**Background**

Builders of hobby and school robots fix servos straight into leg and arm joints. When only one side of the joint is carried, the bracket twists. They need a digital robot servo with a driven spline on top and a fixed journal on the same axis below, so that a U-bracket is held on both sides. We make drive components on our own lines, and tooling that lowers the unit cost is welcome.

**Goals**

- 1.47 N m at stall and 0.49 N m lasting, at 7.4 V; it must also run from 6.0 V.
- 60 degrees in 0.14 s, unloaded, at 7.4 V.
- 270 degrees of travel, set by pulses of 500 to 2500 microseconds.
- Free play at the output of 1.5 degrees or less.
- Mass of 75 g or less with the lead.
- Factory cost of 10 euros or less at 100,000 a year.

**Constraints**

- The body is 40 mm high and fits a bracket pocket of 40.5 x 20.5 mm. The output axis lies 10 mm from mid-length. The lead leaves at the nearer end and its exit stands out 7 mm at most.
- Horn: standard 25-tooth spline, 5.8 mm across, from 42 to 45.5 mm above the bottom face, with an M3 screw.
- Idler disc: 6 mm bore and a 3 mm tapping screw. Its journal ends 5.5 mm below the bottom face.
- Bracket screws, 2 mm tapping, measured from the output axis toward the far end. Top: 20 mm along at 7 mm each side, and 27 mm along on the centreline. Bottom: -7.75, 12.75 and 27.75 mm along, 7.5 mm each side, 6.5 mm deep.
- Links pull on the horn at a radius of 15 mm or more, at up to stall torque.
- Dry indoor use, -10 to 50 °C.
- Lead of 250 mm or more, with a three-way socket at 2.54 mm for 0.64 mm square pins. A 10 N tug must not reach the joints inside.

## Design

**A narrow window for the ratio**

Torque and speed together nearly fix the drive. The largest upright motor that fits between the side walls is 16 mm across. A cheap three-pole brushed motor of that size, 19 mm long, gives 8.7 mN m at stall and runs free at 21,500 rpm. A coreless or brushless motor would be livelier, but the 10 euro aim rules it out.

With the pack at 7.2 V, lead and bridge leave about 7.9 mN m. If the gears pass 64%, 1.47 N m needs a ratio of 1.47 / (0.0079 x 0.64) = 291. The speed, 60 degrees in 0.14 s, is 71.4 rpm, which allows at most 21,500 / 71.4 = 301. I choose 46/9 x 49/11 x 36/9 x 33/10 = 300.5.

**Four meshes in a 17.6 mm wide room**

Three meshes would need about 6.7:1 each. Even at module 0.3, a 60-tooth wheel is over 18 mm across, and the top cover is 17.6 mm wide inside. So there are four meshes. Their centres add up to 8.25 + 9 + 9 + 10.75 = 37 mm, too long for a row, so I fold the train. The first and third compound gears turn separately on one middle pin, and the second turns on a pin above the motor.

That second pin would land on the motor pinion. A turret moulded on the deck bridges the pinion and holds the pin, and the second wheel is cupped to drop over it. A flat on the turret lets the first wheel down past it with 0.1 mm to spare.

The output wheel is as large as the walls allow, 17.1 mm across with about 0.2 mm left each side, because its radius sets the tooth force: 1.47 N m / 8.25 mm = 178 N. It gets module 0.5 and a 3.8 mm face. Upstream the modules fall to 0.4 and 0.3.

Materials follow the load. The last two meshes are case-hardened 16MnCr5. I estimate 960 MPa on their flanks at the lasting torque and 1670 at stall. The first pinion and second wheel are tempered 42CrMo4. The motor pinion and first wheel see about 6 N and are brass, which cuts fast. Pinions have 9 to 11 teeth, so they take a positive profile shift against undercut and their wheels the same negative shift.

Each compound gear is two pieces. A hob needs more run-out beside a wheel than the stack can give, so each pinion is hobbed alone and its turned-down teeth are pressed into a matching broached hole.

The pins are 2 mm. At stall the third gear puts 178 N and 69 N on the middle pin, which bends it with about 0.63 N m, or 800 MPa. A 1.5 mm pin would see 1,900 MPa. The 2 mm bore still leaves 0.38 mm under the first pinion's teeth. Brass bushes spread the pin loads into the plastic, except at the second pin's foot, which stands in the turret.

**Side load on the output**

A link at 15 mm pulls with 1.47 / 0.015 = 98 N. I take it at the middle of the horn's spline, 4.65 mm above the upper bearing's middle. Plain plastic bores would wear oval, so I use two 6 x 12 x 3 ball bearings. One sits in the top boss. A second one under the gear would lift the whole stack, so it goes inside the gear's hub, on a hollow post of the deck. They are then 9.2 mm apart.

With 190 N of tooth force, the upper one carries (98 x 13.85 + 190 x 2.4) / 9.2 = 197 N at the worst angle of the link, and the lower one 190 N at the opposite angle. Freshly greased gears may pass 78%, which lifts the stall torque to 1.85 N m and these loads to 248 N and 239 N. The static rating is 292 N; 6 x 10 x 2.5 bearings, rated at 218 N, would fall about 30 N short. The larger ones need a boss of 14 mm and a hub of 14.4 mm, and leave 1.4 mm of steel under the output gear's teeth.

The gear must be hard and the shaft tough, so they are separate. The shaft has a fine V spline at each end and a blind rectangular socket in its foot. Metal injection moulding forms all three at once in 42CrMo4; the horn's M3 hole and the bearing journal are cut afterwards, and the rest is brass-plated. The foot is pressed into the gear.

**Sensing, board and heat**

The sensor has to read the output itself, since play in the train would otherwise add to the error. A magnetic encoder would wear less, but an endless 5 k potentiometer is cheaper and its 330 electrical degrees cover 270. It sits under the deck on the output axis. Its shaft rises through the bearing post, and its split blade springs into the shaft's socket without play.

Beside the 16 mm motor there is no width for an upright board, so the board lies flat below it, 30.8 x 16 mm. The motor's tabs solder straight in. A silicone pad insulates the motor's back and leads its heat to a thermistor.

With freshly greased gears, at 78%, the lasting torque takes about 0.66 A, or 0.66² x 2.7 = 1.2 W in the cold winding. I estimate 125 °C in the winding in 50 °C air. At 64% it takes 0.80 A and makes half as much heat again, so the controller folds the drive back when the thermistor gets hot.

The flat three-wire lead, about 300 mm long, leaves through a soft relief that is squeezed onto it when the case closes. The potentiometer's three wires have a slack loop and a plug, so they connect outside the case.

**Three mouldings and four long screws**

A milled aluminium case would cool better, but at 100,000 a year moulded PA6-GF30 costs far less. The case splits into a top cover, a middle case with the deck, and a bottom cover. All draw straight from two-plate moulds without slides.

Four 2 x 32 screws enter from the top, pass through the middle case and form about 4 mm of thread in the bottom cover. Below their tips the same corner holes keep 6.5 mm free for bracket screws.

Motor, potentiometer, pad and board go in from below. Pins, gears and bearings then drop in from above one at a time, and the output is turned until it finds the blade. After greasing, the covers close and the neutral is stored at the final test. For service, four screws open the gears; the motor has to be unsoldered.

**Check against the brief**

The changes asked for below are not yet in the model that follows; they hold up the release.

- *Stall torque:* 7.9 mN m x 300.5 x 0.64 = 1.52 N m. The efficiency is an estimate, so this is to be tested. At 6.0 V it runs with about 1.27 N m.
- *Lasting torque:* missed in 50 °C air when grease is scant. By the estimate above the winding would then pass 160 °C, so the controller folds the drive back. The motor needs stronger magnets, which make less heat for the same torque but cost more; how strong has to be worked out, and the result tested in 50 °C air.
- *Speed:* just missed. The motor's free speed gives 0.14 s, which leaves no margin for gear drag; how much the drag takes is to be tested. The motor must also be wound faster, by what the stronger magnets and the drag prove to take, and the controller then holds its stall torque to 7.9 mN m.
- *Travel:* the sensor covers it. The pulse response is firmware, to be tested. There is no hard stop.
- *Free play:* about 0.5 degree at true centres, and 1.3 if every centre is 0.11 mm wide, as the seats' position zones allow. Pin, bearing and cover play must be added to that and the sum held within 1.5 before release. To be tested.
- *Mass:* about 61 g estimated, of which the motor is 21 g. To be weighed.
- *Cost:* not costed. The brushed motor, potentiometer, brass first stage and slide-free moulds serve it. The stronger magnets count against it and have to be priced before release.
- *Body and exit:* met. It is 40 mm high, 40.2 mm long and, over the label, 20.3 mm wide, for a pocket of 40.5 x 20.5 mm; the output axis lies 10 mm from mid-length, and the relief stands out 5.8 mm of the 7 allowed.
- *Horn, idler and bracket fixings:* met, except at the corners. The spline (42 to 45.5 mm up), the journal's end (5.5 mm down) and the places of the holes are as asked. The journal's draft takes it from 5.98 to 5.90 mm, so the disc has up to 0.1 mm of play at the tip. At the corners a bracket screw 6.5 mm deep just reaches the case screw's tip, with nothing to spare for tolerance, so the case screws must be shorter.
- *Horn load at 15 mm:* met at 1.47 N m, where the upper bearing carries 197 N against 292 N with the link level with the middle of the spline, and 229 N with the link 3 mm higher. Not shown with fresh grease: 1.85 N m makes that 248 N and 288 N, and 7.4 V instead of 7.2 V lifts the last to 296 N. The buyer has to be asked how high the links sit; for 3 mm the bearings must stand farther apart.
- *Environment:* the seams have no gasket, which suits dry use. Heat is covered above; cold running is to be tested.
- *Lead:* length and socket met, with about 300 mm against 250 and three ways at 2.54 mm for 0.64 mm pins. The 10 N tug is to be tested.

Some weak spots stay open. A 10 mm horn at stall puts 271 N on the upper bearing, and 341 N with freshly greased gears, which exceeds the rating, so the instructions must rule out a radius under 15 mm. Moulded seats can also bring two gears close enough to use up their backlash; the final test finds such a tight spot by its current, but the seats' zones must be narrowed before release. There is no slip clutch, so a hard knock goes into the teeth; what knocks to expect is a question for the buyer, and the teeth have to be worked out for them.

design.py (build123d, millimetres) builds the pieces and their assembly, and ends with product, the parts list, where each made piece names the folder of its shop programs. Its other words: bodies: what moves as one, the first standing still; joins: how the copies of a body hold; joints: a tree, each at 0 in the pose drawn; couples: gears, screws, belts and cables; cables: drawn only; order: each copy with the way it comes from, and how far; show: about six seconds of the product at work; stands: false if it is held, hung or bolted down; mounted: what a wall, door or bench holds; in_place: wound, tied or threaded where it sits; yearly: how many are made in a year; spec: the ratings, loads, sizes and flows of such a product; drives: what moves each axis; tolerances: datums, sizes and fits that matter, by piece. Part 1 of 2:

FILE: design.py
"""Dual-shaft digital robot servo, 15 kg cm, 6.0 to 7.4 V, with its lead tied up as it is sold."""
import math
from collections import namedtuple

from build123d import *


# ---- Case. Heights count from the bottom face, x and y from the middle.
LIFT = 27.8
LOWER_SEAM, UPPER_SEAM, HEIGHT = 11, 28, 40
BOTTOM_L, MIDDLE_L, TOP_L = 39.7, 40.2, 39.8  # each piece at its widest
NARROWER = 20  # width is length less this
CORNER_R, INSIDE_R, FLOOR_R = 1.5, 0.4, 0.25
DRAFT, MIDDLE_DRAFT, TOP_DRAFT, SHUT_OFF = 0.5, 0.7, 1, 3.5
BOTTOM_CHAMFER, TOP_CHAMFER = (0.7, 1.4), (0.9, 1.9)  # inward, upright
BOTTOM_WALL, MIDDLE_WALL, TOP_WALL, FLOOR = 1.6, 1.4, 1.1, 1.5
LIP, LIP_PLAY, LOWER_LIP_H, UPPER_LIP_H = 0.85, 0.05, 1.2, 0.9
SIDE_LIP_L, END_LIP_L = 29, 9
SCREW_X, SCREW_Y = 17.75, 7.5
CORNERS = [(sx * SCREW_X, sy * SCREW_Y) for sx in (-1, 1) for sy in (-1, 1)]
POST_R, SCREW_CLEAR, PILOT = 2, 2.2, 1.6
RECESS_REACH, RECESS_DEPTH = 2.7, 1.5  # the corner recess reaches this far past its screw
RECESS_FLOOR = HEIGHT - RECESS_DEPTH
RECESS_BLEND, SEAM_GROOVE = 0.3, 0.15
BOSS_D, BOSS_H, SHAFT_HOLE = 14, 2, 6.3
SHOULDER_D, SHOULDER_H, THRUST_D, THRUST_H = 12.6, 1.3, 7.4, 0.3
STUB_D, STUB_TIP = 6, -5.5  # journal for the bore of a 6 mm idler disc
STUB_PILOT, STUB_PILOT_DEPTH = 2.4, 6.2  # for the idler disc's 3 mm tapping screw
# Bracket holes for 2 mm tapping screws: 14 x 7 on top, 15 x 15 below
TOP_HOLES, TOP_HOLE_DEPTH = [(10, -7), (10, 7), (17, 0)], 4.5
BOTTOM_HOLES = [(SCREW_X - 15, y) for y in (-SCREW_Y, SCREW_Y)]
BOTTOM_HOLE_DEPTH, HOLE_FLOOR = 6.5, 1  # blind, and as deep as the corner holes are free
BRACKET_BOSS_D = 4
DECK, DECK_T, CEILING_PAD = 26.1, 1.6, 37.6
LABEL_L, LABEL_H, LABEL_R, LABEL_T, LABEL_Z = 29.5, 10, 0.5, 0.1, 19.5

# ---- Gear train: 46/9 x 49/11 x 36/9 x 33/10 = 300.5 to 1
Gear = namedtuple("Gear", "module teeth shift backlash")
PRESSURE_ANGLE = 20


def mesh(module, pinion, wheel, shift, backlash):
    """A pinion and its wheel. Their shifts cancel, so the centre distance is the standard one."""
    return Gear(module, pinion, shift, 0), Gear(module, wheel, -shift, backlash), module * (pinion + wheel) / 2


MOTOR_PINION, FIRST_WHEEL, MOTOR_CENTRES = mesh(0.3, 9, 46, 0.4, 0.06)
FIRST_PINION, SECOND_WHEEL, PIN_CENTRES = mesh(0.3, 11, 49, 0.4, 0.05)
SECOND_PINION, THIRD_WHEEL, _ = mesh(0.4, 9, 36, 0.45, 0.06)
THIRD_PINION, OUTPUT_WHEEL, OUTPUT_CENTRES = mesh(0.5, 10, 33, 0.4, 0.05)  # 178 N between the teeth at 1.47 N m
OUTPUT_X = -10
MIDDLE_PIN_X = OUTPUT_X + OUTPUT_CENTRES
SECOND_PIN_X = MIDDLE_PIN_X + PIN_CENTRES
MOTOR_X = MIDDLE_PIN_X + MOTOR_CENTRES

# Undersides and lengths in the stack
END_PLAY, OUTPUT_PLAY = 0.1, 0.15  # at each thrust face of the gears; between the two bearings
LOW_GAP, GAP = 0.6, 0.7  # between gears that overlap in plan; 0.3 or more is left when they float toward each other
FIRST_Z, FIRST_FACE, SECOND_FACE, OUTPUT_FACE, THIRD_FACE = 26.6, 1.2, 1.3, 3.8, 2.2
SECOND_Z = FIRST_Z + FIRST_FACE + LOW_GAP
THIRD_Z = SECOND_Z + SECOND_FACE + GAP
THIRD_WHEEL_Z = THIRD_Z + OUTPUT_FACE + GAP
STACK_TOP = THIRD_WHEEL_Z + THIRD_FACE
CUP_D, CUP_BORE, CUP_WEB = 9.4, 7.2, 1.3  # the second wheel is cupped over the turret
SECOND_PINION_Z = THIRD_WHEEL_Z - GAP - CUP_WEB
CUP_DEPTH = SECOND_PINION_Z - SECOND_Z
MOTOR_PINION_Z, MOTOR_PINION_L, MOTOR_PINION_BORE = 25.1, 3, 1.45  # the shaft's knurl is drawn plain
PIN_D, GEAR_BORE, MIDDLE_PIN_L, SECOND_PIN_L = 2, 2.02, 14.5, 9.8
BUSH_D, BUSH_L, BUSH_BORE, BUSH_PROUD, BUSH_BOSS_D = 3.6, 2, 2.01, 0.2, 6  # moulded in; its knurl is drawn plain
LOWER_BUSH = (MIDDLE_PIN_X, 0, FIRST_Z - END_PLAY - BUSH_L)
UPPER_BUSHES = [(x, 0, STACK_TOP + END_PLAY) for x in (MIDDLE_PIN_X, SECOND_PIN_X)]
SECOND_PIN_Z = STACK_TOP + BUSH_L - SECOND_PIN_L  # it stands in a socket of the turret
SEAT_POSITION = 0.11  # the zone that holds the axis of each moulded seat of a bearing, a pin or the motor
EDGE, LEAD_IN, DRILL_POINT = 0.1, 0.3, 140
# A pinion's teeth are turned down to a stub, which is pressed into the same outline in its wheel
Pinion = namedtuple("Pinion", "gear length stub_l stub_d hole_d")
FIRST = Pinion(FIRST_PINION, THIRD_Z - END_PLAY - FIRST_Z, FIRST_FACE, 3.7, 3.1)
SECOND = Pinion(SECOND_PINION, STACK_TOP - SECOND_PINION_Z, CUP_WEB, 4.2, 3.5)
THIRD = Pinion(THIRD_PINION, STACK_TOP - THIRD_Z, THIRD_FACE, 5.6, 4.7)
STUB_PRESS, FLANK_PRESS = 0.02, 0.01  # light, as the pinion's thin bore closes under the stub; its teeth carry the torque
STUB_BAND, SOFT_HOLE_BAND, HARD_HOLE_BAND = 0.012, 0.007, 0.014  # plus or minus, on the diameters of that press fit

# ---- Output: a hardened gear, with the lower bearing in its hub, on a tough shaft
# Two MR126, static rating 292 N. On a horn of 15 mm radius the upper one carries 197 N at 1.47 N m and 248 N at 1.85 N m,
# and the lower one 190 N and 239 N.
Bearing = namedtuple("Bearing", "bore outside width inner_land outer_land")
BEARING = Bearing(6, 12, 3, 7.6, 10.6)
RING_RELIEF, UPPER_BEARING_Z = 0.3, 37.6
BEARING_POST_D = 6.7  # the foot of the lower bearing's post, which clears the first wheel
JOURNAL_D, SEAT_D = BEARING.bore - 0.008, BEARING.outside  # h6 and H6: push fits, which leave the thin rings their play
OUTPUT_Z, HUB_D = SECOND_Z, 14.4
HUB_L = THIRD_Z - OUTPUT_Z
OUTPUT_L = HUB_L + OUTPUT_FACE
# Standard 25T servo spline: 90 degree V grooves, teeth half a pitch thick at half depth
SPLINE_D, SPLINE_ROOT, SPLINE_TEETH, SPLINE_L, SPLINE_CHAMFER = 5.8, 5.24, 25, 3.5, 0.3
CREST_LAND, ROOT_LAND = 0.12, 0.085
# Heights on the shaft count from its foot, which has the same spline and is pressed into the gear up to the collar
SHAFT_Z = OUTPUT_Z + BEARING.width + RING_RELIEF + EDGE
FOOT_L, COLLAR_D, COLLAR_TOP, FOOT_PILOT = OUTPUT_Z + OUTPUT_L - SHAFT_Z, 6.4, UPPER_BEARING_Z - SHAFT_Z, 5.1
FOOT_PRESS = 0.04
SPLINE_Z = HEIGHT + BOSS_H - SHAFT_Z
SHAFT_L = SPLINE_Z + SPLINE_L
HORN_THREAD, HORN_THREAD_L, HORN_DRILL, HORN_DRILL_L, HORN_SINK = 3, 5.5, 2.5, 7, 3.4  # M3 horn screw
KEY_W, KEY_L, KEY_DEPTH, KEY_MOUTH, KEY_IN = 2, 3.3, 4, 0.6, 2  # the socket for the potentiometer's blade, which enters KEY_IN

# ---- Motor, potentiometer and board
MOTOR_D, MOTOR_L, MOTOR_FACE, MOTOR_SHAFT = 16, 19, 23.7, 1.5
MOTOR_BOSS_D, MOTOR_BOSS_H, MOTOR_SCREW_Y, REAR_BOSS_D, REAR_BOSS_H = 7, 1, 5.5, 4.4, 0.3
MOTOR_PILOT = MOTOR_BOSS_D + 0.04
MOTOR_TABS = [(3.2, -5.5), (3.2, 5.5)]  # both on one side of its axis, so the board goes on one way only
MOTOR_THREAD, MOTOR_THREAD_L, MOTOR_SCREW_L = 1.6, 2.4, 4
MOTOR_SCREW_Z = MOTOR_FACE + 2.2  # sunk, so that 1.8 of thread engages
ROTOR_D, ROTOR_L, ROTOR_Z = 11, 10, -14
CRADLE_T, CRADLE_PLAY = 1, 0.2
PAD_D, PAD_HOLE, PAD_T, PAD_FLAT = 15, 4.6, 0.5, 5.4  # insulates the motor from the board, and leads its heat to the thermistor
TURRET_D, TURRET_BORE, TURRET_ROOF, TURRET_FLAT = 6.4, 4, 28.5, 1.8  # its flat lets the first wheel down its pin
POT_W, POT_H, POT_R, POT_SHAFT, POT_SCREW_Y, POT_PILOT = 9, 4.5, 0.8, 3, 6, 1.35
POT_END_PLAY, POT_WALL, POT_PROUD = 0.15, 1, 0.15  # it stands proud of its pocket, so the screws' flanges clamp it
POT_TAB_X, POT_TAB_PITCH, POT_TAB_L = -3.6, 2.5, 2.5
BLADE_W, BLADE_L, BLADE_SLIT, SLIT_L = KEY_W + 0.08, 2.7, 0.5, 4  # the split blade springs into its socket, so it has no play
POT_FACE = DECK - DECK_T
POT_BACK = POT_FACE - POT_H
BOARD_L, BOARD_W, BOARD_T, BOARD_R, BOARD_PLAY = 30.8, 16, 1, 1, 0.25
BOARD_TOP = MOTOR_FACE - MOTOR_L - PAD_T
BOARD_Z = BOARD_TOP - BOARD_T
BOARD_NOTCH = BRACKET_BOSS_D + 0.6  # round each bracket boss
LEDGE_X, LEG_X, BOARD_GRIP_Y = -13, -3.5, 7
PITCH = 2.54
LEAD_PADS, LEAD_HOLE = [(-13, k * PITCH) for k in (-1, 0, 1)], 0.9  # signal, supply, ground
MOTOR_PADS, MOTOR_HOLE = [(MOTOR_X + x, y) for x, y in MOTOR_TABS], 1.3
# JST SH header and plug of the potentiometer's lead: 3.3 V, wiper, ground
HEADER_AT, HEADER_SIZE, PLUG_SIZE, PLUG_Z, PLUG_PITCH, PLUG_GRIP = (-9.2, 5.55), (5, 2.9, 4.25), (4, 1.9, 5), 1.3, 1, 0.04
LOOP_X, LOOP_R, LOOP_Z = -8.3, 5.2, 13.4  # the lead's slack, with which it is plugged in outside the case
Screw = namedtuple("Screw", "d length head_d head_h")
CASE_SCREW, POT_SCREW = Screw(2, 32, 3.1, 1.2), Screw(1.7, 4, 3, 1.3)
MOTOR_SCREW, POT_FLANGE_D = Screw(MOTOR_THREAD, MOTOR_SCREW_L, 3.2, 1.3), 5

# ---- Lead, strain relief and socket
WIRE_D, POT_WIRE_D, LEAD_Z = 1.4, 0.6, 8.8
RELIEF_X = -MIDDLE_L / 2 - 0.05  # the back of the outer flange
FLANGE_W, FLANGE_H, FLANGE_T = 7, 5, 1.6
NOSE_L, NOSE_ROOT, NOSE_TIP, NOSE_BLEND = 5.5, (6.2, 3.9), (5.5, 3.1), 0.6
NOTCH_W, NOTCH_H = 5.6, 2 * (LOWER_SEAM - LEAD_Z)
RELIEF_NECK_L, INNER_FLANGE_T = 1.8, 1
LEAD_SQUEEZE, NECK_SQUEEZE = 0.15, 0.4  # the passage grips the lead, and closing the case squeezes the neck onto it
SOCKET_L, SOCKET_W, SOCKET_T, SOCKET_GRIP_L, SOCKET_NOSE_W = 14, 7.9, 2.6, 5, 7.6  # JR servo socket for 0.64 square pins
WINDOW_X, WINDOW_L, WINDOW_SUNK, LATCH_L, CAVITY = 5.7, 4.7, 0.25, 2.9, 1.8
SOCKET_AT, SOCKET_TILT = (5.4, 0, 4.55), 3.2
TIE_AT, TIE_LEAN, TIE_D = (-30.5, 0, 9.3), 7, 1.1
TIE_LOOP = [(-1.3, 4.1), (10.7, 3.8), (10.7, -3), (5.5, -4), (0.2, -4), (-1.3, -1)]  # y and z round the bundle
# The flat lead from the strain relief to the socket: x, y, z of its middle wire, and its twist
LEAD = [
    (-31.2, 0, 36.9, 8), (-36.3, 0.3, 35.7, 12), (-40.3, 1, 32.8, 5), (-42.7, 2.2, 28.5, -15), (-43.1, 3.6, 23.7, -38),
    (-41.5, 5.2, 19.3, -60), (-38.4, 6.6, 15.6, -85), (-34.8, 7.5, 12.6, -120), (-31, 7.9, 11.4, -155), (-26.3, 8, 11.7, -168),
    (-21.3, 8, 13, -168), (-16.3, 8, 14, -160), (-13.4, 8, 12.4, -155), (-12.3, 8, 9.2, -170), (-13.4, 8, 5.7, -190),
    (-16.9, 8, 3.9, -198), (-21.3, 8, 4.4, -195), (-26.3, 8, 6.5, -185), (-31, 8, 7.8, -180), (-36.2, 8, 7.8, -180),
    (-41.7, 8, 7, -180), (-47.3, 8, 5.6, -180), (-52.5, 8, 4.7, -180), (-56.8, 7.8, 5.8, -175), (-58.5, 7.4, 9.4, -170),
    (-56.7, 6.8, 13, -175), (-52.1, 6, 14.2, -180), (-46.8, 5, 13.3, -170), (-40.8, 4.2, 11.4, -165), (-35.3, 3.6, 10, -175),
    (-30.7, 3.5, 9.2, -180), (-25.5, 3.5, 9.1, -185), (-20.1, 3.5, 9.5, -198), (-14.7, 3.5, 10.3, -208), (-10.1, 3.5, 10, -208),
    (-6.7, 3.5, 7.6, -198), (-5.8, 3.5, 4.3, -180), (-8, 3.5, 1.8, -165), (-12, 3.5, 1.1, -162), (-16.8, 3.5, 1.9, -165),
    (-21.7, 3.5, 3.9, -175), (-26.4, 3.5, 5.6, -182), (-30.7, 3.5, 6.6, -186), (-35.5, 3.2, 6.3, -186), (-40.6, 2.8, 4.7, -178),
    (-45.3, 2.2, 4, -170), (-49.8, 1.4, 5.8, -178), (-51.7, 0.6, 10.2, -193), (-49.7, 0, 14, -195), (-45.7, 0, 15.3, -195),
    (-40.4, 0, 14.1, -215), (-35.2, 0, 12.2, -250), (-30.5, 0, 10.6, -270), (-23.2, 0, 8.6, -270), (-14.6, 0, 6.7, -270),
    (-6.1, 0, 5.8, -270),
]

LOW = (Align.CENTER, Align.CENTER, Align.MIN)
HIGH = (Align.CENTER, Align.CENTER, Align.MAX)


def level(z):
    return Plane.XY.offset(z)


def polar(radius, angle):
    return radius * math.cos(angle), radius * math.sin(angle)


# ---- Case
def room(length, post_r, corner_r=INSIDE_R):
    """The plan of a room inside the case: a rectangle less the four corner posts."""
    with BuildSketch() as plan:
        Rectangle(length, length - NARROWER)
        with Locations(*[(x + math.copysign(post_r, x), y + math.copysign(post_r, y)) for x, y in CORNERS]):
            RectangleRounded(4 * post_r, 4 * post_r, post_r, mode=Mode.SUBTRACT)
        if corner_r:
            fillet([v for v in plan.vertices() if max(abs(v.X), abs(v.Y) + NARROWER / 2) > length / 2 - 0.01], corner_r)
    return plan.sketch


def drafted(plan, mouth, floor):
    """A room with that plan at its mouth, which narrows toward its floor."""
    with BuildPart() as pocket:
        with BuildSketch(level(mouth)):
            add(plan)
        extrude(amount=floor - mouth, dir=(0, 0, 1))
        walls = [f for f in pocket.faces() if abs(f.normal_at().Z) < 0.5]
        draft(walls, Plane((0, 0, mouth), z_dir=(0, 0, floor - mouth)), DRAFT)
        fillet(pocket.faces().sort_by(Axis.Z)[0 if floor < mouth else -1].edges(), FLOOR_R)
    return pocket.part


def wall_bosses(places):
    """The plan of bracket bosses, each tied to the nearest wall."""
    with BuildSketch() as plan:
        for x, y in places:
            out = (0, math.copysign(1, y)) if y else (1, 0)
            with Locations((x, y)):
                Circle(BRACKET_BOSS_D / 2)
            with Locations((x + out[0], y + out[1])):
                Rectangle(*((BRACKET_BOSS_D, 2) if y else (2, BRACKET_BOSS_D)))
    return plan.sketch


def lower_lips(play):
    """The plan of the three lips that locate the bottom cover in the middle case."""
    end = BOTTOM_L / 2 - BOTTOM_WALL + LIP / 2
    with BuildSketch() as plan:
        with GridLocations(0, 2 * end - NARROWER, 1, 2):
            Rectangle(SIDE_LIP_L + 2 * play, LIP + 2 * play)
        with Locations((end, 0)):
            Rectangle(LIP + 2 * play, END_LIP_L + 2 * play)
    return plan.sketch


def top_skin():
    with BuildPart() as skin:
        with BuildSketch(level(UPPER_SEAM)):
            RectangleRounded(TOP_L, TOP_L - NARROWER, CORNER_R)
        extrude(amount=HEIGHT - UPPER_SEAM, taper=TOP_DRAFT)
        top = skin.faces().sort_by(Axis.Z)[-1]
        chamfer(top.edges(), *TOP_CHAMFER, reference=top)
        with BuildSketch(level(RECESS_FLOOR)):
            with Locations(*[(x + math.copysign(RECESS_REACH, x), y + math.copysign(RECESS_REACH, y)) for x, y in CORNERS]):
                RectangleRounded(4 * RECESS_REACH, 4 * RECESS_REACH, RECESS_REACH)
        extrude(amount=RECESS_DEPTH, taper=-2 * TOP_DRAFT, mode=Mode.SUBTRACT)
        fillet([e for e in skin.faces().sort_by(Axis.Z)[-1].edges() if e.length < 2 * RECESS_REACH], RECESS_BLEND)
        with BuildSketch(level(HEIGHT)), Locations((OUTPUT_X, 0)):
            Circle(BOSS_D / 2)
        extrude(amount=BOSS_H, taper=2 * TOP_DRAFT)
        fillet(skin.faces().sort_by(Axis.Z)[-1].edges(), 0.3)
    return skin.part


def make_top_cover():
    inside = TOP_L - 2 * TOP_WALL
    seat_top = UPPER_BEARING_Z + BEARING.width + OUTPUT_PLAY
    bush_face = STACK_TOP + END_PLAY + BUSH_PROUD
    pins, bush = [(x, y) for x, y, _ in UPPER_BUSHES], bush_blank()
    skin, hollow, bosses = top_skin(), drafted(room(inside, POST_R), UPPER_SEAM, CEILING_PAD), wall_bosses(TOP_HOLES)
    with BuildPart() as cover:
        add(skin)
        add(hollow, mode=Mode.SUBTRACT)
        # The ceiling is cored out on each side of a spine that joins the bearing seat and the bushes
        with BuildSketch(level(CEILING_PAD)) as coring:
            Rectangle(2 * (SCREW_X - RECESS_REACH - TOP_WALL), inside - NARROWER - 1.2)
            add(bosses, mode=Mode.SUBTRACT)
            with Locations((OUTPUT_X, 0)):
                Circle(BOSS_D / 2, mode=Mode.SUBTRACT)
            with Locations(*pins):
                Circle(BUSH_BOSS_D / 2, mode=Mode.SUBTRACT)
            Rectangle(inside, 1.2, mode=Mode.SUBTRACT)
            offset(amount=-INSIDE_R)
            offset(amount=INSIDE_R)
        extrude(amount=HEIGHT - FLOOR - CEILING_PAD, mode=Mode.SUBTRACT)
        with BuildSketch(level(CEILING_PAD)):
            add(bosses)
        extrude(amount=HEIGHT - TOP_HOLE_DEPTH - HOLE_FLOOR - CEILING_PAD)
        with Locations(*[(x, y, HEIGHT) for x, y in TOP_HOLES]):
            Cylinder(PILOT / 2, TOP_HOLE_DEPTH, align=HIGH, mode=Mode.SUBTRACT)
        # Bosses round the two bushes, and the seat of the upper bearing
        with Locations(*[(x, y, bush_face) for x, y in pins]):
            Cylinder(BUSH_BOSS_D / 2 - EDGE, CEILING_PAD - bush_face, align=LOW)
        with Locations(*UPPER_BUSHES):
            add(bush, mode=Mode.SUBTRACT)
        with Locations((OUTPUT_X, 0, CEILING_PAD)):
            Cone(BEARING.outside / 2 + LEAD_IN, BEARING.outside / 2, LEAD_IN, align=LOW, mode=Mode.SUBTRACT)
            Cylinder(BEARING.outside / 2, seat_top - CEILING_PAD, align=LOW, mode=Mode.SUBTRACT)
            Cylinder(BEARING.outer_land / 2, seat_top + RING_RELIEF - CEILING_PAD, align=LOW, mode=Mode.SUBTRACT)
            Cylinder(SHAFT_HOLE / 2, HEIGHT + BOSS_H - CEILING_PAD, align=LOW, mode=Mode.SUBTRACT)
        with BuildSketch(level(UPPER_SEAM)), Locations(*CORNERS):
            Circle(SCREW_CLEAR / 2 + 0.09)
        extrude(amount=RECESS_FLOOR - UPPER_SEAM, taper=DRAFT, mode=Mode.SUBTRACT)
    return cover.part


def pinion_room():
    """The room under the turret's roof. It opens through the turret's flat, where the first wheel reaches the motor pinion."""
    with BuildPart() as pocket:
        with BuildSketch(level(TURRET_ROOF)), Locations((MOTOR_X, 0)):
            Circle(TURRET_BORE / 2)
        extrude(amount=TURRET_ROOF - MOTOR_FACE, dir=(0, 0, -1), taper=-SHUT_OFF)
    return pocket.part


def lower_rooms(length):
    """Two rooms under the deck, parted by a wall that cradles the motor"""
    plan, web_x = room(length, POST_R + 0.1), MOTOR_X - 6
    with BuildSketch() as cradle:
        with Locations((MOTOR_X, 0)):
            Circle(MOTOR_D / 2 + CRADLE_PLAY + CRADLE_T)
        with Locations((web_x, 0)):
            Rectangle(length, length, align=(Align.MAX, Align.CENTER), mode=Mode.INTERSECT)
            Rectangle(CRADLE_T, length, align=(Align.MAX, Align.CENTER))
        with Locations((MOTOR_X, 0)):
            Circle(MOTOR_D / 2 + CRADLE_PLAY, mode=Mode.SUBTRACT)
    return [drafted(face, LOWER_SEAM, POT_FACE) for face in (plan - cradle.sketch).faces()]


def make_middle_case():
    inside, nest = MIDDLE_L - 2 * MIDDLE_WALL, TOP_L - 2 * TOP_WALL - 2 * LIP_PLAY
    turret_top = SECOND_PINION_Z - END_PLAY
    bush_face = FIRST_Z - END_PLAY - BUSH_PROUD
    post_top = OUTPUT_Z + BEARING.width - END_PLAY
    motor_screws = [(MOTOR_X, y) for y in (-MOTOR_SCREW_Y, MOTOR_SCREW_Y)]
    rooms, lip, tray = lower_rooms(inside), room(nest, POST_R + LIP_PLAY), room(nest - 2 * LIP, POST_R + LIP_PLAY + LIP, 0)
    rebates, window, bush = lower_lips(LIP_PLAY), pinion_room(), bush_blank()
    with BuildPart() as case:
        with BuildSketch(level(LOWER_SEAM)):
            RectangleRounded(MIDDLE_L, MIDDLE_L - NARROWER, CORNER_R)
        extrude(amount=UPPER_SEAM - LOWER_SEAM, taper=MIDDLE_DRAFT)
        chamfer(case.faces().sort_by(Axis.Z)[-1].edges(), SEAM_GROOVE)
        with BuildSketch(level(UPPER_SEAM)):
            add(lip)
        extrude(amount=UPPER_LIP_H)
        with BuildSketch(level(DECK)):
            add(tray)
        extrude(amount=UPPER_SEAM + UPPER_LIP_H - DECK, mode=Mode.SUBTRACT)
        add(rooms, mode=Mode.SUBTRACT)
        # The motor's seat, with the floor of the middle bush
        with BuildSketch(level(MOTOR_FACE)):
            with Locations((MOTOR_X, 0)):
                Circle(MOTOR_BOSS_D / 2 + 1.2)
                SlotOverall(2 * MOTOR_SCREW_Y + 4, 4, rotation=90)
            with Locations((MIDDLE_PIN_X, 0)):
                Circle(BUSH_BOSS_D / 2)
            with Locations(((MIDDLE_PIN_X + MOTOR_X) / 2, 0)):
                Rectangle(MOTOR_CENTRES, 3)
        extrude(amount=POT_FACE - MOTOR_FACE)
        # A pocket clocks the potentiometer by the whole length of its sides; two blocks take the screws that clamp it
        with BuildSketch(level(POT_FACE)), Locations((OUTPUT_X, 0)):
            RectangleRounded(POT_W + 2 * (POT_END_PLAY + POT_WALL), POT_W + 2 * POT_WALL, 2 * POT_WALL)
            Rectangle(3.6, inside - NARROWER + 1)
        extrude(amount=POT_H - POT_PROUD, dir=(0, 0, -1), taper=DRAFT)
        with BuildSketch(level(POT_FACE)), Locations((OUTPUT_X, 0)):
            RectangleRounded(POT_W + 2 * POT_END_PLAY, POT_W, POT_R - 2 * EDGE)
        extrude(amount=POT_H - POT_PROUD, dir=(0, 0, -1), taper=-DRAFT, mode=Mode.SUBTRACT)
        with Locations(*[(OUTPUT_X, y, POT_BACK) for y in (-POT_SCREW_Y, POT_SCREW_Y)]):
            Cylinder(POT_PILOT / 2, POT_SCREW.length + 0.7, align=LOW, mode=Mode.SUBTRACT)
        # Two ribs run on as legs, which keep the board down
        shoulder = LOWER_SEAM + LOWER_LIP_H + 0.2
        with BuildSketch(level(POT_FACE)), Locations((LEG_X, 0)):
            Rectangle(1.3, inside - NARROWER + 1)
            Rectangle(2, 2 * BOARD_GRIP_Y - 0.4, mode=Mode.SUBTRACT)
        extrude(amount=POT_FACE - shoulder, dir=(0, 0, -1), taper=DRAFT)
        with BuildSketch(level(shoulder)), Locations((LEG_X, 0)):
            Rectangle(1.06, BOARD_W + 0.2)
            Rectangle(2, 2 * BOARD_GRIP_Y - 0.16, mode=Mode.SUBTRACT)
        extrude(amount=shoulder - BOARD_TOP - BOARD_PLAY, dir=(0, 0, -1), taper=DRAFT)
        with BuildSketch(level(LOWER_SEAM)):
            add(rebates)
        extrude(amount=shoulder - LOWER_SEAM, mode=Mode.SUBTRACT)
        # The hollow post of the lower bearing and its three buttresses
        with BuildSketch(level(DECK)), Locations((OUTPUT_X, 0)):
            Circle(BEARING_POST_D / 2)
        extrude(amount=OUTPUT_Z - DECK, taper=DRAFT)
        with BuildSketch(level(DECK)), Locations((OUTPUT_X, 0)):
            Rectangle(1.2, nest - NARROWER - LIP)
            Rectangle(nest / 2 + OUTPUT_X - LIP / 2, 1.2, align=(Align.MAX, Align.CENTER))
        extrude(amount=OUTPUT_Z - LOW_GAP - DECK)
        with Locations((OUTPUT_X, 0, OUTPUT_Z)):
            Cylinder(BEARING.bore / 2, post_top - OUTPUT_Z - LEAD_IN, align=LOW)
        with Locations((OUTPUT_X, 0, post_top)):
            Cone(BEARING.bore / 2, BEARING.bore / 2 - EDGE, LEAD_IN, align=HIGH)
        with BuildSketch(level(POT_FACE)), Locations((OUTPUT_X, 0)):
            Circle(POT_SHAFT / 2 + 0.13)
        extrude(amount=post_top - POT_FACE, taper=DRAFT, mode=Mode.SUBTRACT)
        # The turret carries the second pin above the motor pinion; the gear presses the pin away from the flat
        with BuildSketch(level(DECK)), Locations((SECOND_PIN_X, 0)):
            Circle(TURRET_D / 2)
            with Locations((-TURRET_FLAT - 0.02, 0)):
                Rectangle(TURRET_D, TURRET_D, align=(Align.MAX, Align.CENTER), mode=Mode.SUBTRACT)
        extrude(amount=turret_top - DECK, taper=DRAFT)
        with Locations((SECOND_PIN_X, 0, SECOND_PIN_Z)):
            Cylinder(PIN_D / 2, turret_top - SECOND_PIN_Z, align=LOW, mode=Mode.SUBTRACT)
        add(window, mode=Mode.SUBTRACT)
        with Locations((MOTOR_X, 0, MOTOR_FACE)):
            Cylinder(MOTOR_PILOT / 2, MOTOR_BOSS_H + 0.2, align=LOW, mode=Mode.SUBTRACT)
        with Locations(*[(x, y, MOTOR_FACE) for x, y in motor_screws]):
            Cylinder(MOTOR_THREAD / 2 + 0.15, DECK - MOTOR_FACE, align=LOW, mode=Mode.SUBTRACT)
        with Locations(*[(x, y, DECK) for x, y in motor_screws]):
            Cylinder(MOTOR_SCREW.head_d / 2 + 0.3, DECK - MOTOR_SCREW_Z, align=HIGH, mode=Mode.SUBTRACT)
        with Locations((MIDDLE_PIN_X, 0, DECK)):
            Cylinder(BUSH_BOSS_D / 2, bush_face - DECK, align=LOW)
        with Locations(LOWER_BUSH):
            add(bush, mode=Mode.SUBTRACT)
        with BuildSketch(level(LOWER_SEAM)), Locations(*CORNERS):
            Circle(SCREW_CLEAR / 2 + 0.15)
        extrude(amount=UPPER_SEAM - LOWER_SEAM, taper=DRAFT, mode=Mode.SUBTRACT)
    return case.part


def bottom_skin():
    with BuildPart() as skin:
        with BuildSketch(level(LOWER_SEAM)):
            RectangleRounded(BOTTOM_L, BOTTOM_L - NARROWER, CORNER_R)
        extrude(amount=LOWER_SEAM, dir=(0, 0, -1), taper=DRAFT)
        bottom = skin.faces().sort_by(Axis.Z)[0]
        chamfer(bottom.edges(), *BOTTOM_CHAMFER, reference=bottom)
        with Locations((OUTPUT_X, 0, 0)):
            Cone(SHOULDER_D / 2 - 0.15, SHOULDER_D / 2, SHOULDER_H, align=HIGH)
        fillet(skin.faces().sort_by(Axis.Z)[0].edges(), 0.2)
        with Locations((OUTPUT_X, 0, -SHOULDER_H)):
            Cylinder(THRUST_D / 2, THRUST_H, align=HIGH)
        with Locations((OUTPUT_X, 0, STUB_TIP)):
            Cone(STUB_D / 2 - 0.05, STUB_D / 2 - 0.01, -STUB_TIP - SHOULDER_H - THRUST_H, align=LOW)
        fillet(skin.faces().sort_by(Axis.Z)[0].edges(), 0.3)
    return skin.part


def make_bottom_cover():
    inside = BOTTOM_L - 2 * BOTTOM_WALL
    skin, hollow = bottom_skin(), drafted(room(inside, POST_R), LOWER_SEAM, FLOOR)
    bosses, lips = wall_bosses(BOTTOM_HOLES), lower_lips(0)
    with BuildPart() as cover:
        add(skin)
        add(hollow, mode=Mode.SUBTRACT)
        with BuildSketch(level(LOWER_SEAM)):
            add(lips)
        extrude(amount=LOWER_LIP_H)
        # The shoulder is cored from inside, round the root of the stub; the stub is cored from its tip
        with Locations((OUTPUT_X, 0, FLOOR)):
            Cone(SHOULDER_D / 2 - 2, SHOULDER_D / 2 - 1.4, SHOULDER_H, align=HIGH, mode=Mode.SUBTRACT)
            Cone(STUB_D / 2, STUB_D / 2 - 0.3, SHOULDER_H, align=HIGH)
        with Locations((OUTPUT_X, 0, STUB_TIP)):
            Cone(STUB_PILOT / 2 + 0.05, STUB_PILOT / 2, STUB_PILOT_DEPTH, align=LOW, mode=Mode.SUBTRACT)
        # The bracket bosses stand in the board's notches and are trimmed to clear the motor
        with BuildSketch(level(FLOOR)):
            add(bosses)
            with Locations((MOTOR_X, 0)):
                Circle(MOTOR_D / 2 + EDGE, mode=Mode.SUBTRACT)
        extrude(amount=BOTTOM_HOLE_DEPTH + HOLE_FLOOR - FLOOR, taper=DRAFT)
        with BuildSketch(), Locations(*BOTTOM_HOLES):
            Circle(PILOT / 2 + 0.03)
        extrude(amount=BOTTOM_HOLE_DEPTH, taper=DRAFT, mode=Mode.SUBTRACT)
        # The board's free end lies on two ledges
        with BuildSketch(level(FLOOR)), Locations((LEDGE_X, 0)):
            Rectangle(1, inside - NARROWER + 1)
            Rectangle(2, 2 * BOARD_GRIP_Y, mode=Mode.SUBTRACT)
        extrude(amount=BOARD_Z - FLOOR, taper=DRAFT)
        # The corner holes take the case screws from above and bracket screws from below
        with Locations(*CORNERS):
            Cylinder(PILOT / 2, LOWER_SEAM, align=LOW, mode=Mode.SUBTRACT)
        with Locations(*[(x, y, LOWER_SEAM) for x, y in CORNERS]):
            Cone(PILOT / 2, SCREW_CLEAR / 2, 0.4, align=HIGH, mode=Mode.SUBTRACT)
        with BuildSketch(level(LOWER_SEAM)), Locations((-BOTTOM_L / 2, 0)):
            Rectangle(4 * BOTTOM_WALL, NOTCH_W)
        extrude(amount=NOTCH_H, dir=(0, 0, -1), taper=DRAFT, mode=Mode.SUBTRACT)
    return cover.part


def make_label():
    with BuildPart() as label:
        with BuildSketch():
            RectangleRounded(LABEL_L, LABEL_H, LABEL_R)
        extrude(amount=LABEL_T)
    return label.part


# ---- Gears
def tip_d(gear):
    return gear.module * (gear.teeth + 2 + 2 * gear.shift)


def half_tooth(gear, radius):
    """Half the angle that a tooth takes at this radius."""
    pressure, pitch_r = math.radians(PRESSURE_ANGLE), gear.module * gear.teeth / 2
    there = math.acos(min(1, pitch_r * math.cos(pressure) / radius))
    thickness = gear.module * (math.pi / 2 + 2 * gear.shift * math.tan(pressure)) - gear.backlash
    return thickness / (2 * pitch_r) + math.tan(pressure) - pressure - math.tan(there) + there


def tooth_gaps(gear):
    """All gaps of a gear, with involute flanks and round roots. A tooth stands on +x."""
    tip = tip_d(gear) / 2
    root = tip - 2.25 * gear.module
    start = max(root + 0.35 * gear.module, gear.module * gear.teeth / 2 * math.cos(math.radians(PRESSURE_ANGLE)))
    flank = [polar(r, math.pi / gear.teeth - half_tooth(gear, r)) for r in (start, (2 * start + tip) / 3, tip + 0.02)]
    other = [(x, -y) for x, y in flank]
    with BuildSketch() as gap:
        with BuildLine():
            ThreePointArc(*flank)
            ThreePointArc(flank[0], (root, 0), other[0])
            ThreePointArc(*other)
            Polyline(flank[-1], (tip + gear.module, 0), other[-1])
        make_face()
    with BuildSketch() as gaps:
        with PolarLocations(0, gear.teeth, start_angle=180 / gear.teeth):
            add(gap.sketch)
    return gaps.sketch


def stub_outline(pinion):
    """Corners of the broached hole that grips a pinion's stub teeth."""
    inner, outer = pinion.hole_d / 2 - 0.02, (pinion.stub_d - STUB_PRESS) / 2
    side = [(r, half_tooth(pinion.gear, r) - FLANK_PRESS / 2 / r) for r in (inner, (inner + outer) / 2, outer)]
    tooth = [(r, -a) for r, a in side] + [(outer, 0)] + side[::-1]
    return [polar(r, a + 2 * math.pi * k / pinion.gear.teeth) for k in range(pinion.gear.teeth) for r, a in tooth]


def stub_hole(pinion):
    """That hole as a sketch; its round lands centre the wheel on the stub's turned tips."""
    corners = stub_outline(pinion)
    with BuildSketch() as hole:
        with BuildLine():
            for k in range(0, len(corners), 7):
                tooth = (corners + corners)[k:k + 8]
                Polyline(*tooth[:3])
                ThreePointArc(*tooth[2:5])
                Polyline(*tooth[4:])
        make_face()
    return hole.sketch


def turned(profile):
    """A solid of revolution from (diameter, z) corners."""
    with BuildPart() as blank:
        with BuildSketch(Plane.XZ):
            with BuildLine():
                Polyline(*[(d / 2, z) for d, z in profile], close=True)
            make_face()
        revolve(axis=Axis.Z)
    return blank.part


def rim(d, z0, z1, edge=EDGE):
    """A diameter with both edges broken, as corners of a profile."""
    return [(d - 2 * edge, z0), (d, z0 + edge), (d, z1 - edge), (d - 2 * edge, z1)]


def pinion_profile(pinion):
    stub = [(pinion.stub_d - 2 * EDGE, 0), (pinion.stub_d, LEAD_IN), (pinion.stub_d, pinion.stub_l)]
    d = tip_d(pinion.gear)
    return stub + [(d, pinion.stub_l), (d, pinion.length - LEAD_IN), (d - 2 * LEAD_IN, pinion.length)]


def gear_piece(gear, profile, bore, face, grips=None):
    """A turned blank with its teeth from z = 0 to face; grips is the pinion that is pressed into its bore."""
    top = max(z for _, z in profile)
    blank, gaps = turned([(0, profile[0][1]), *profile, (0, profile[-1][1])]), tooth_gaps(gear)
    hole = grips and stub_hole(grips)
    with BuildPart() as piece:
        add(blank)
        extrude(gaps, amount=face, dir=(0, 0, 1), mode=Mode.SUBTRACT)
        with BuildSketch():
            Circle(bore / 2)
            if grips:
                add(hole)
        extrude(amount=top, mode=Mode.SUBTRACT)
    return piece.part


def make_motor_pinion():
    return gear_piece(MOTOR_PINION, rim(tip_d(MOTOR_PINION), 0, MOTOR_PINION_L), MOTOR_PINION_BORE, MOTOR_PINION_L)


def make_first_pinion():
    return gear_piece(FIRST_PINION, pinion_profile(FIRST), GEAR_BORE, FIRST.length)


def make_second_pinion():
    return gear_piece(SECOND_PINION, pinion_profile(SECOND), GEAR_BORE, SECOND.length)


def make_third_pinion():
    return gear_piece(THIRD_PINION, pinion_profile(THIRD), GEAR_BORE, THIRD.length)


def make_first_wheel():
    return gear_piece(FIRST_WHEEL, rim(tip_d(FIRST_WHEEL), 0, FIRST_FACE), FIRST.hole_d, FIRST_FACE, FIRST)


def make_second_wheel():
    top = CUP_DEPTH + CUP_WEB
    hollow = [(CUP_BORE, CUP_DEPTH), (CUP_BORE, LEAD_IN), (CUP_BORE + 2 * LEAD_IN, 0)]
    cup = [(CUP_D, SECOND_FACE), (CUP_D, top - LEAD_IN), (CUP_D - 2 * LEAD_IN, top)]
    return gear_piece(SECOND_WHEEL, hollow + rim(tip_d(SECOND_WHEEL), 0, SECOND_FACE) + cup, SECOND.hole_d, SECOND_FACE, SECOND)


def make_third_wheel():
    return gear_piece(THIRD_WHEEL, rim(tip_d(THIRD_WHEEL), 0, THIRD_FACE), THIRD.hole_d, THIRD_FACE, THIRD)


def spline_outline(less=0):
    """Corners of the spline's section, less so much on its diameters. A tooth stands on +x."""
    pitch = 2 * math.pi / SPLINE_TEETH
    crest, root = CREST_LAND / SPLINE_D, pitch / 2 - ROOT_LAND / SPLINE_ROOT
    tooth = [(SPLINE_ROOT, -root), (SPLINE_D, -crest), (SPLINE_D, crest), (SPLINE_ROOT, root)]
    return [polar((d - less) / 2, k * pitch + angle) for k in range(SPLINE_TEETH) for d, angle in tooth]


def make_output_gear():
    floor = BEARING.width + RING_RELIEF
    seat = [(BEARING.outer_land, floor), (BEARING.outer_land, BEARING.width), (SEAT_D, BEARING.width), (SEAT_D, LEAD_IN), (SEAT_D + 2 * LEAD_IN, 0)]
    hub = [(HUB_D - 2 * LEAD_IN, 0), (HUB_D, LEAD_IN), (HUB_D, HUB_L)]
    blank = turned([(0, floor), *seat, *hub, *rim(tip_d(OUTPUT_WHEEL), HUB_L, OUTPUT_L, 2 * EDGE), (0, OUTPUT_L)])
    gaps = tooth_gaps(OUTPUT_WHEEL)
    with BuildPart() as gear:
        add(blank)
        with BuildSketch(level(HUB_L)):
            add(gaps)
        extrude(amount=OUTPUT_FACE, dir=(0, 0, 1), mode=Mode.SUBTRACT)
        with BuildSketch():
            Polygon(*spline_outline(FOOT_PRESS), align=None)
        extrude(amount=OUTPUT_L, mode=Mode.SUBTRACT)
    return gear.part


def shaft_blank(journal_d):
    """The output shaft with both splines and the socket, but without the horn's hole."""
    end_d = SPLINE_D - 2 * SPLINE_CHAMFER - EDGE
    blank = turned([(0, KEY_MOUTH), (KEY_W, KEY_MOUTH), (KEY_W + 2 * KEY_MOUTH, 0), (end_d, 0), (SPLINE_D, SPLINE_CHAMFER), (SPLINE_D, FOOT_L),
                    (COLLAR_D, FOOT_L), (COLLAR_D, COLLAR_TOP), (journal_d, COLLAR_TOP), (journal_d, SPLINE_Z - LEAD_IN), (SPLINE_D, SPLINE_Z),
                    (SPLINE_D, SHAFT_L - SPLINE_CHAMFER), (end_d, SHAFT_L), (0, SHAFT_L)])
    with BuildPart() as shaft:
        add(blank)
        for z, length in ((0, FOOT_L), (SPLINE_Z, SPLINE_L)):
            with BuildSketch(level(z)):
                Circle(COLLAR_D / 2)
                Polygon(*spline_outline(), align=None, mode=Mode.SUBTRACT)
            extrude(amount=length, mode=Mode.SUBTRACT)
        Box(KEY_L, KEY_W, KEY_DEPTH, align=LOW, mode=Mode.SUBTRACT)
    return shaft.part


def make_output_shaft():
    blank = shaft_blank(JOURNAL_D)
    with BuildPart() as shaft:
        add(blank)
        with Locations((0, 0, SHAFT_L)):
            CounterSinkHole(HORN_THREAD / 2, HORN_SINK / 2, HORN_THREAD_L, 90)
            Hole(HORN_DRILL / 2, HORN_DRILL_L)
        with Locations((0, 0, SHAFT_L - HORN_DRILL_L)):
            Cone(0, HORN_DRILL / 2, HORN_DRILL / 2 / math.tan(math.radians(DRILL_POINT / 2)), align=HIGH, mode=Mode.SUBTRACT)
    return shaft.part


def bush_profile():
    return rim(BUSH_D, 0, BUSH_L)


def bush_blank():
    return turned([(0, 0), *bush_profile(), (0, BUSH_L)])


def make_pin_bush():
    blank = bush_blank()
    with BuildPart() as bush:
        add(blank)
        Cylinder(BUSH_BORE / 2, BUSH_L, align=LOW, mode=Mode.SUBTRACT)
    return bush.part


# ---- Board, motor pad and strain relief
def make_control_board():
    """The parts side is +z and faces the bottom cover, so y is mirrored against the case."""
    with BuildPart() as board:
        with BuildSketch():
            RectangleRounded(BOARD_L, BOARD_W, BOARD_R)
            with Locations(*[(x, y + math.copysign(BOARD_NOTCH / 2, y)) for x, y in BOTTOM_HOLES]):
                SlotCenterToCenter(BOARD_NOTCH, BOARD_NOTCH, rotation=90, mode=Mode.SUBTRACT)
            for pads, hole in ((LEAD_PADS, LEAD_HOLE), (MOTOR_PADS, MOTOR_HOLE)):
                with Locations(*[(x, -y) for x, y in pads]):
                    Circle(hole / 2, mode=Mode.SUBTRACT)
        extrude(amount=BOARD_T)
    return board.part


def make_motor_pad():
    with BuildPart() as pad:
        with BuildSketch():
            Circle(PAD_D / 2)
            Circle(PAD_HOLE / 2, mode=Mode.SUBTRACT)
            for x, y in MOTOR_TABS:  # a flat clears each tab
                with PolarLocations(PAD_FLAT, 1, math.degrees(math.atan2(y, x))):
                    Rectangle(PAD_D, PAD_D, align=(Align.MIN, Align.CENTER), mode=Mode.SUBTRACT)
        extrude(amount=PAD_T)
    return pad.part


def lead_way():
    """The passage for the flat lead through the strain relief."""
    with BuildPart() as way:
        with BuildSketch(Plane.YZ.offset(RELIEF_NECK_L + INNER_FLANGE_T)):
            SlotOverall(3 * WIRE_D + 0.15, WIRE_D - LEAD_SQUEEZE)
        extrude(amount=RELIEF_NECK_L + INNER_FLANGE_T + NOSE_L, dir=(-1, 0, 0), taper=DRAFT)
    return way.part


def make_strain_relief():
    way = lead_way()
    with BuildPart() as relief:
        Box(FLANGE_T, FLANGE_W, FLANGE_H, align=(Align.MAX, Align.CENTER, Align.CENTER))
        fillet(relief.edges(), 0.7)
        with BuildSketch(Plane.YZ.offset(-FLANGE_T / 2)):
            RectangleRounded(*NOSE_ROOT, 0.9)
        with BuildSketch(Plane.YZ.offset(-NOSE_L)):
            RectangleRounded(*NOSE_TIP, 0.9)
        loft()
        fillet(relief.faces().sort_by(Axis.X)[0].edges(), 0.25)
        # The nose flares into the flange
        for x, grow in ((-FLANGE_T - NOSE_BLEND, -0.25), (-FLANGE_T - NOSE_BLEND / 4, 0), (-FLANGE_T + NOSE_BLEND / 2, 0.55)):
            with BuildSketch(Plane.YZ.offset(x)):
                RectangleRounded(NOSE_ROOT[0] + grow / 2, NOSE_ROOT[1] + grow, 0.9)
        loft()
        with BuildSketch(Plane.YZ):
            RectangleRounded(NOTCH_W, NOTCH_H + NECK_SQUEEZE, 0.5)
        extrude(amount=RELIEF_NECK_L)
        with BuildSketch(Plane.YZ.offset(RELIEF_NECK_L)):
            RectangleRounded(FLANGE_W, FLANGE_H, 0.7)
        extrude(amount=INNER_FLANGE_T)
        add(way, mode=Mode.SUBTRACT)
    return relief.part


# ---- Bought parts
def make_motor_can():
    """Origin on the front face."""
    # Can, magnets, brush cap and the two solder tabs are one solid
    with BuildPart() as can:
        Cylinder(MOTOR_D / 2, MOTOR_L, align=HIGH)
        fillet(can.edges().filter_by(GeomType.CIRCLE), 0.5)
        Cylinder(MOTOR_BOSS_D / 2, MOTOR_BOSS_H, align=LOW)
        chamfer(can.faces().sort_by(Axis.Z)[-1].edges(), LEAD_IN)
        with Locations((0, 0, -MOTOR_L)):
            Cylinder(REAR_BOSS_D / 2, REAR_BOSS_H, align=HIGH)
            with Locations(*MOTOR_TABS):
                Box(1, 0.3, PAD_T + BOARD_T + 0.7, align=HIGH)
        with Locations((0, 0, ROTOR_Z - 0.5)):
            Cylinder(ROTOR_D / 2 + 0.3, ROTOR_L + 1, align=LOW, mode=Mode.SUBTRACT)
        with Locations((0, 0, 1 - MOTOR_L)):
            Cylinder(MOTOR_SHAFT / 2 + 0.02, MOTOR_L + MOTOR_BOSS_H, align=LOW, mode=Mode.SUBTRACT)
        with GridLocations(0, 2 * MOTOR_SCREW_Y, 1, 2):
            Cylinder(MOTOR_THREAD / 2, MOTOR_THREAD_L, align=HIGH, mode=Mode.SUBTRACT)
    return can.part


def make_motor_rotor():
    with BuildPart() as rotor:
        with BuildSketch(level(ROTOR_Z)):
            Circle(ROTOR_D / 2)
            with PolarLocations(ROTOR_D / 2, 3):
                Rectangle(5, 1.2, mode=Mode.SUBTRACT)
        extrude(amount=ROTOR_L)
        with Locations((0, 0, MOTOR_PINION_Z + MOTOR_PINION_L - MOTOR_FACE)):
            Cylinder(MOTOR_SHAFT / 2, MOTOR_PINION_Z + MOTOR_PINION_L - MOTOR_FACE + MOTOR_L - 1.1, align=HIGH)
        chamfer(rotor.faces().sort_by(Axis.Z)[-1].edges(), 2 * EDGE)
    return rotor.part


def make_potentiometer_body():
    with BuildPart() as body:
        with BuildSketch():
            RectangleRounded(POT_W, POT_W, POT_R)
        extrude(amount=POT_H)
        with Locations((POT_TAB_X, 0, 0)), GridLocations(0, POT_TAB_PITCH, 1, 3):
            Box(0.3, 1, POT_TAB_L, align=HIGH)
        with Locations((0, 0, 1)):
            Cylinder(POT_SHAFT / 2 + 0.02, POT_H, align=LOW, mode=Mode.SUBTRACT)
    return body.part


def make_potentiometer_shaft():
    """Origin on the back of the potentiometer."""
    tip = SHAFT_Z + KEY_IN - POT_BACK
    with BuildPart() as shaft:
        with Locations((0, 0, 1.05)):
            Cylinder(POT_SHAFT / 2, tip - 1.05, align=LOW)
        with Locations((0, 0, tip)), GridLocations(0, BLADE_W + POT_SHAFT, 1, 2):
            Box(2 * POT_SHAFT, POT_SHAFT, BLADE_L, align=HIGH, mode=Mode.SUBTRACT)
        chamfer(shaft.faces().sort_by(Axis.Z)[-1].edges(), LEAD_IN)
        with Locations((0, 0, tip)):
            Box(2 * POT_SHAFT, BLADE_SLIT, SLIT_L, align=HIGH, mode=Mode.SUBTRACT)
    return shaft.part


def plug_plan(less=0):
    """The plug's section, less so much on its length; two ribs on one side key it."""
    with BuildSketch() as plan:
        Rectangle(PLUG_SIZE[0] - less, PLUG_SIZE[1])
        with Locations((0, PLUG_SIZE[1] / 2)), GridLocations(PLUG_SIZE[0] - 1, 0, 2, 1):
            Rectangle(0.5, 0.5)
    return plan.sketch

def make_potentiometer_header():
    """Its three pins are left out"""
    plan = plug_plan(PLUG_GRIP)
    with BuildPart() as header:
        Box(*HEADER_SIZE, align=LOW)
        with BuildSketch(level(PLUG_Z)):
            add(plan)
        extrude(amount=HEADER_SIZE[2], mode=Mode.SUBTRACT)
    return header.part


def make_potentiometer_plug():
    plan = plug_plan()
    with BuildPart() as plug:
        with BuildSketch():
            add(plan)
        extrude(amount=PLUG_SIZE[2])
        chamfer(plug.faces().sort_by(Axis.Z)[0].edges(), EDGE)
        with Locations((0, 0, PLUG_SIZE[2])):
            Box(*HEADER_SIZE[:2], 1, align=HIGH)
            with GridLocations(PLUG_PITCH, 0, 3, 1):
                Hole(POT_WIRE_D / 2 + 0.05, 2)
    return plug.part


def make_bearing_inner_ring():
    bore, _, width, land, _ = BEARING
    return turned([(bore + 2 * EDGE, 0), (land, 0), (land, width), (bore + 2 * EDGE, width), (bore, width - EDGE), (bore, EDGE)])


def make_bearing_outer_ring():
    _, outside, width, inner_land, land = BEARING
    band, back = inner_land + 0.04, 0.25  # balls and cage are one band, set back from the faces
    return turned([(land, 0), *rim(outside, 0, width), (land, width), (land, width - back), (band, width - back), (band, back), (land, back)])


def make_middle_pin():
    return turned([(0, 0), *rim(PIN_D, 0, MIDDLE_PIN_L, 2 * EDGE), (0, MIDDLE_PIN_L)])


def make_second_pin():
    return turned([(0, 0), *rim(PIN_D, 0, SECOND_PIN_L, 2 * EDGE), (0, SECOND_PIN_L)])


def pan_screw(size, flange_d=None):
    """A cross-recessed pan head screw; the origin is under its head."""
    with BuildPart() as screw:
        Cylinder(size.head_d / 2, size.head_h, align=LOW)
        fillet(screw.faces().sort_by(Axis.Z)[-1].edges(), 0.55 * size.head_h)
        if flange_d:
            Cylinder(flange_d / 2, 0.4, align=LOW)
        Cylinder(size.d / 2, size.length, align=HIGH)
        chamfer(screw.faces().sort_by(Axis.Z)[0].edges(), 0.15 * size.d)
        for plane in (Plane.XZ, Plane.YZ):
            with BuildSketch(plane), Locations((0, size.head_h)):
                Polygon((-0.95, 0), (-0.3, -0.9), (0.3, -0.9), (0.95, 0), align=None)
            extrude(amount=0.2, both=True, mode=Mode.SUBTRACT)
    return screw.part


def make_case_screw():
    return pan_screw(CASE_SCREW)


def make_motor_screw():
    return pan_screw(MOTOR_SCREW)


def make_potentiometer_screw():
    return pan_screw(POT_SCREW, POT_FLANGE_D)


def make_socket_housing():
    """The wires enter at x = 0; the latches face -y."""
    back, front = (Align.MIN, Align.CENTER, Align.CENTER), (Align.MIN, Align.MIN, Align.CENTER)
    with BuildPart() as housing:
        Box(SOCKET_L, SOCKET_T, SOCKET_NOSE_W, align=back)
        chamfer(housing.faces().sort_by(Axis.X)[-1].edges(), 0.35)
        Box(SOCKET_GRIP_L, SOCKET_T, SOCKET_W, align=back)
        with Locations((WINDOW_X, -SOCKET_T / 2, 0)):
            Box(WINDOW_L, WINDOW_SUNK, 2 * PITCH, align=front, mode=Mode.SUBTRACT)
        with Locations(*[(0, 0, k * PITCH) for k in (-1, 0, 1)]):
            Box(SOCKET_L - 0.8, CAVITY, CAVITY, align=back, mode=Mode.SUBTRACT)
            Box(SOCKET_L, 1, 1, align=back, mode=Mode.SUBTRACT)
            with Locations((WINDOW_X, -SOCKET_T / 2, 0)):
                Box(WINDOW_L, SOCKET_T / 2, CAVITY, align=front, mode=Mode.SUBTRACT)
        for k in (-1, 0, 1):
            with BuildSketch(level(k * PITCH)), Locations((WINDOW_X, -SOCKET_T / 2)):
                Polygon((0, 0.05), (LATCH_L, 0.15), (LATCH_L, 0.85), (LATCH_L - 1, 0.45), (0, 0.4), align=None)
            extrude(amount=CAVITY / 2 - 0.2, both=True)
    return housing.part


def make_socket_contact():
    """A crimp contact in the housing's coordinates: insulation grip, wire barrel and the box that takes the pin."""
    box_x, side = WINDOW_X + LATCH_L + 0.05, CAVITY - 0.1
    back = (Align.MIN, Align.CENTER, Align.CENTER)
    with BuildPart() as contact:
        with Locations((box_x, 0, 0)):
            Box(SOCKET_L - 0.85 - box_x, side, side, align=back)
            Box(SOCKET_L, side - 0.4, side - 0.4, align=back, mode=Mode.SUBTRACT)
            with Locations((1, -side / 2, 0)):
                Box(0.5, 0.6, side - 0.7, align=back, mode=Mode.SUBTRACT)
        with Locations((1.5, side / 2 - 0.1, 0)):
            Box(box_x - 1.5, 0.2, 1, align=back)
        for x, length, bore in ((1.5, 1.4, WIRE_D), (3.6, 2, 0.7)):
            with BuildSketch(Plane.YZ.offset(x)), Locations(((WIRE_D - bore) / 2, 0)):
                Circle(bore / 2 + 0.14)
                Circle(bore / 2, mode=Mode.SUBTRACT)
            extrude(amount=length)
    return contact.part


def make_twist_tie():
    """Two turns round the folded lead; the ends are twisted together behind it."""
    with BuildPart() as tie:
        for x in (-0.45 * TIE_D, 0.45 * TIE_D):
            with BuildLine(Plane.YZ.offset(x)) as turn:
                FilletPolyline(*TIE_LOOP, radius=1.3, close=True)
            path = turn.wire()
            with BuildSketch(Plane(path @ 0, z_dir=path % 0)):
                Circle(TIE_D / 2)
            sweep(path=path)
        with BuildSketch(Plane.XZ.offset(-TIE_LOOP[1][0])):
            SlotOverall(1.6 * TIE_D, 0.8 * TIE_D, rotation=60)
        extrude(amount=-3)
    return tie.part


# ---- Places
def meshed(angle, gear, mate, toward):
    """The angle of a mate that lies in the direction toward, so that its teeth fall into the gear's gaps."""
    return (toward + 180 + 180 / mate.teeth - (angle - toward) * gear.teeth / mate.teeth) % (360 / mate.teeth)


THIRD_ANGLE = meshed(0, OUTPUT_WHEEL, THIRD_PINION, 0)
SECOND_ANGLE = meshed(THIRD_ANGLE, THIRD_WHEEL, SECOND_PINION, 0)
FIRST_ANGLE = meshed(SECOND_ANGLE, SECOND_WHEEL, FIRST_PINION, 180)
MOTOR_ANGLE = meshed(FIRST_ANGLE, FIRST_WHEEL, MOTOR_PINION, 0)
SOCKET = Pos(SOCKET_AT) * Rot(0, SOCKET_TILT, 0)
OVER = Rot(180, 0, 0)
LABEL_Y = -(MIDDLE_L - NARROWER) / 2 + (LABEL_Z - LOWER_SEAM) * math.tan(math.radians(MIDDLE_DRAFT))


def point(x, y, z):
    return [x, y, LIFT + z]


def at(x=0, y=0, z=0, angle=0):
    return Pos(*point(x, y, z)) * Rot(0, 0, angle)


def lead_wire(k, finish):
    """One wire of the lead, from its hole in the board to its crimp. k is -1, 0 or 1 across the ribbon."""
    pad_x, pad_y = LEAD_PADS[k + 1]
    way = [(point(pad_x, pad_y, BOARD_TOP), (-0.25, 0, 1))]
    way += [(point(x, k * WIRE_D, LEAD_Z), (-1, 0, 0)) for x in (RELIEF_X + RELIEF_NECK_L + INNER_FLANGE_T, RELIEF_X - NOSE_L)]
    mouth, crimp = [(SOCKET * Pos(x, 0, -k * PITCH)).position for x in (0, 3.4)]
    middle = [Vector(point(RELIEF_X - NOSE_L, 0, LEAD_Z)), *[Vector(row[:3]) for row in LEAD], Vector(SOCKET_AT)]
    line = [Vector(way[-1][0])]
    for before, here, after, row in zip(middle, middle[1:], middle[2:], LEAD):
        along, twist = (after - before).normalized(), math.radians(row[3])
        left = Vector(-along.Z, 0, along.X).normalized()
        line.append(here + (along.cross(left) * math.cos(twist) + left * math.sin(twist)) * (-k * WIRE_D))
    line.append(mouth)
    way += [(b, ((b - a).normalized() + (c - b).normalized()).normalized()) for a, b, c in zip(line, line[1:], line[2:])]
    way += [(p, (crimp - mouth).normalized()) for p in (mouth, crimp)]
    return {"d": WIRE_D, "finish": finish, "through": [["case", list(p), list(t)] for p, t in way]}


def potentiometer_wire(k, finish):
    """One wire of the potentiometer's lead, from its tab round a slack loop to the plug."""
    way = [(point(OUTPUT_X + POT_TAB_X, k * POT_TAB_PITCH, POT_BACK - POT_TAB_L), (0, 0, -1))]
    for angle, rise in ((-100, 0), (-40, 0), (20, 0.5)):
        x, y = polar(LOOP_R - k * (POT_WIRE_D + 0.2), math.radians(angle))
        way.append((point(LOOP_X + x, y, LOOP_Z + rise - k * POT_WIRE_D), (-y, x, 0)))
    way.append((point(HEADER_AT[0] + k * PLUG_PITCH, HEADER_AT[1], BOARD_TOP + PLUG_Z + PLUG_SIZE[2]), (0, 0, -1)))
    return {"d": POT_WIRE_D, "finish": finish, "through": [["case", p, list(Vector(t).normalized())] for p, t in way]}


if __name__ == "__main__":
    bush, case_screw, contact = make_pin_bush(), make_case_screw(), make_socket_contact()
    motor_screw, pot_screw = make_motor_screw(), make_potentiometer_screw()
    inner_ring, outer_ring = make_bearing_inner_ring(), make_bearing_outer_ring()
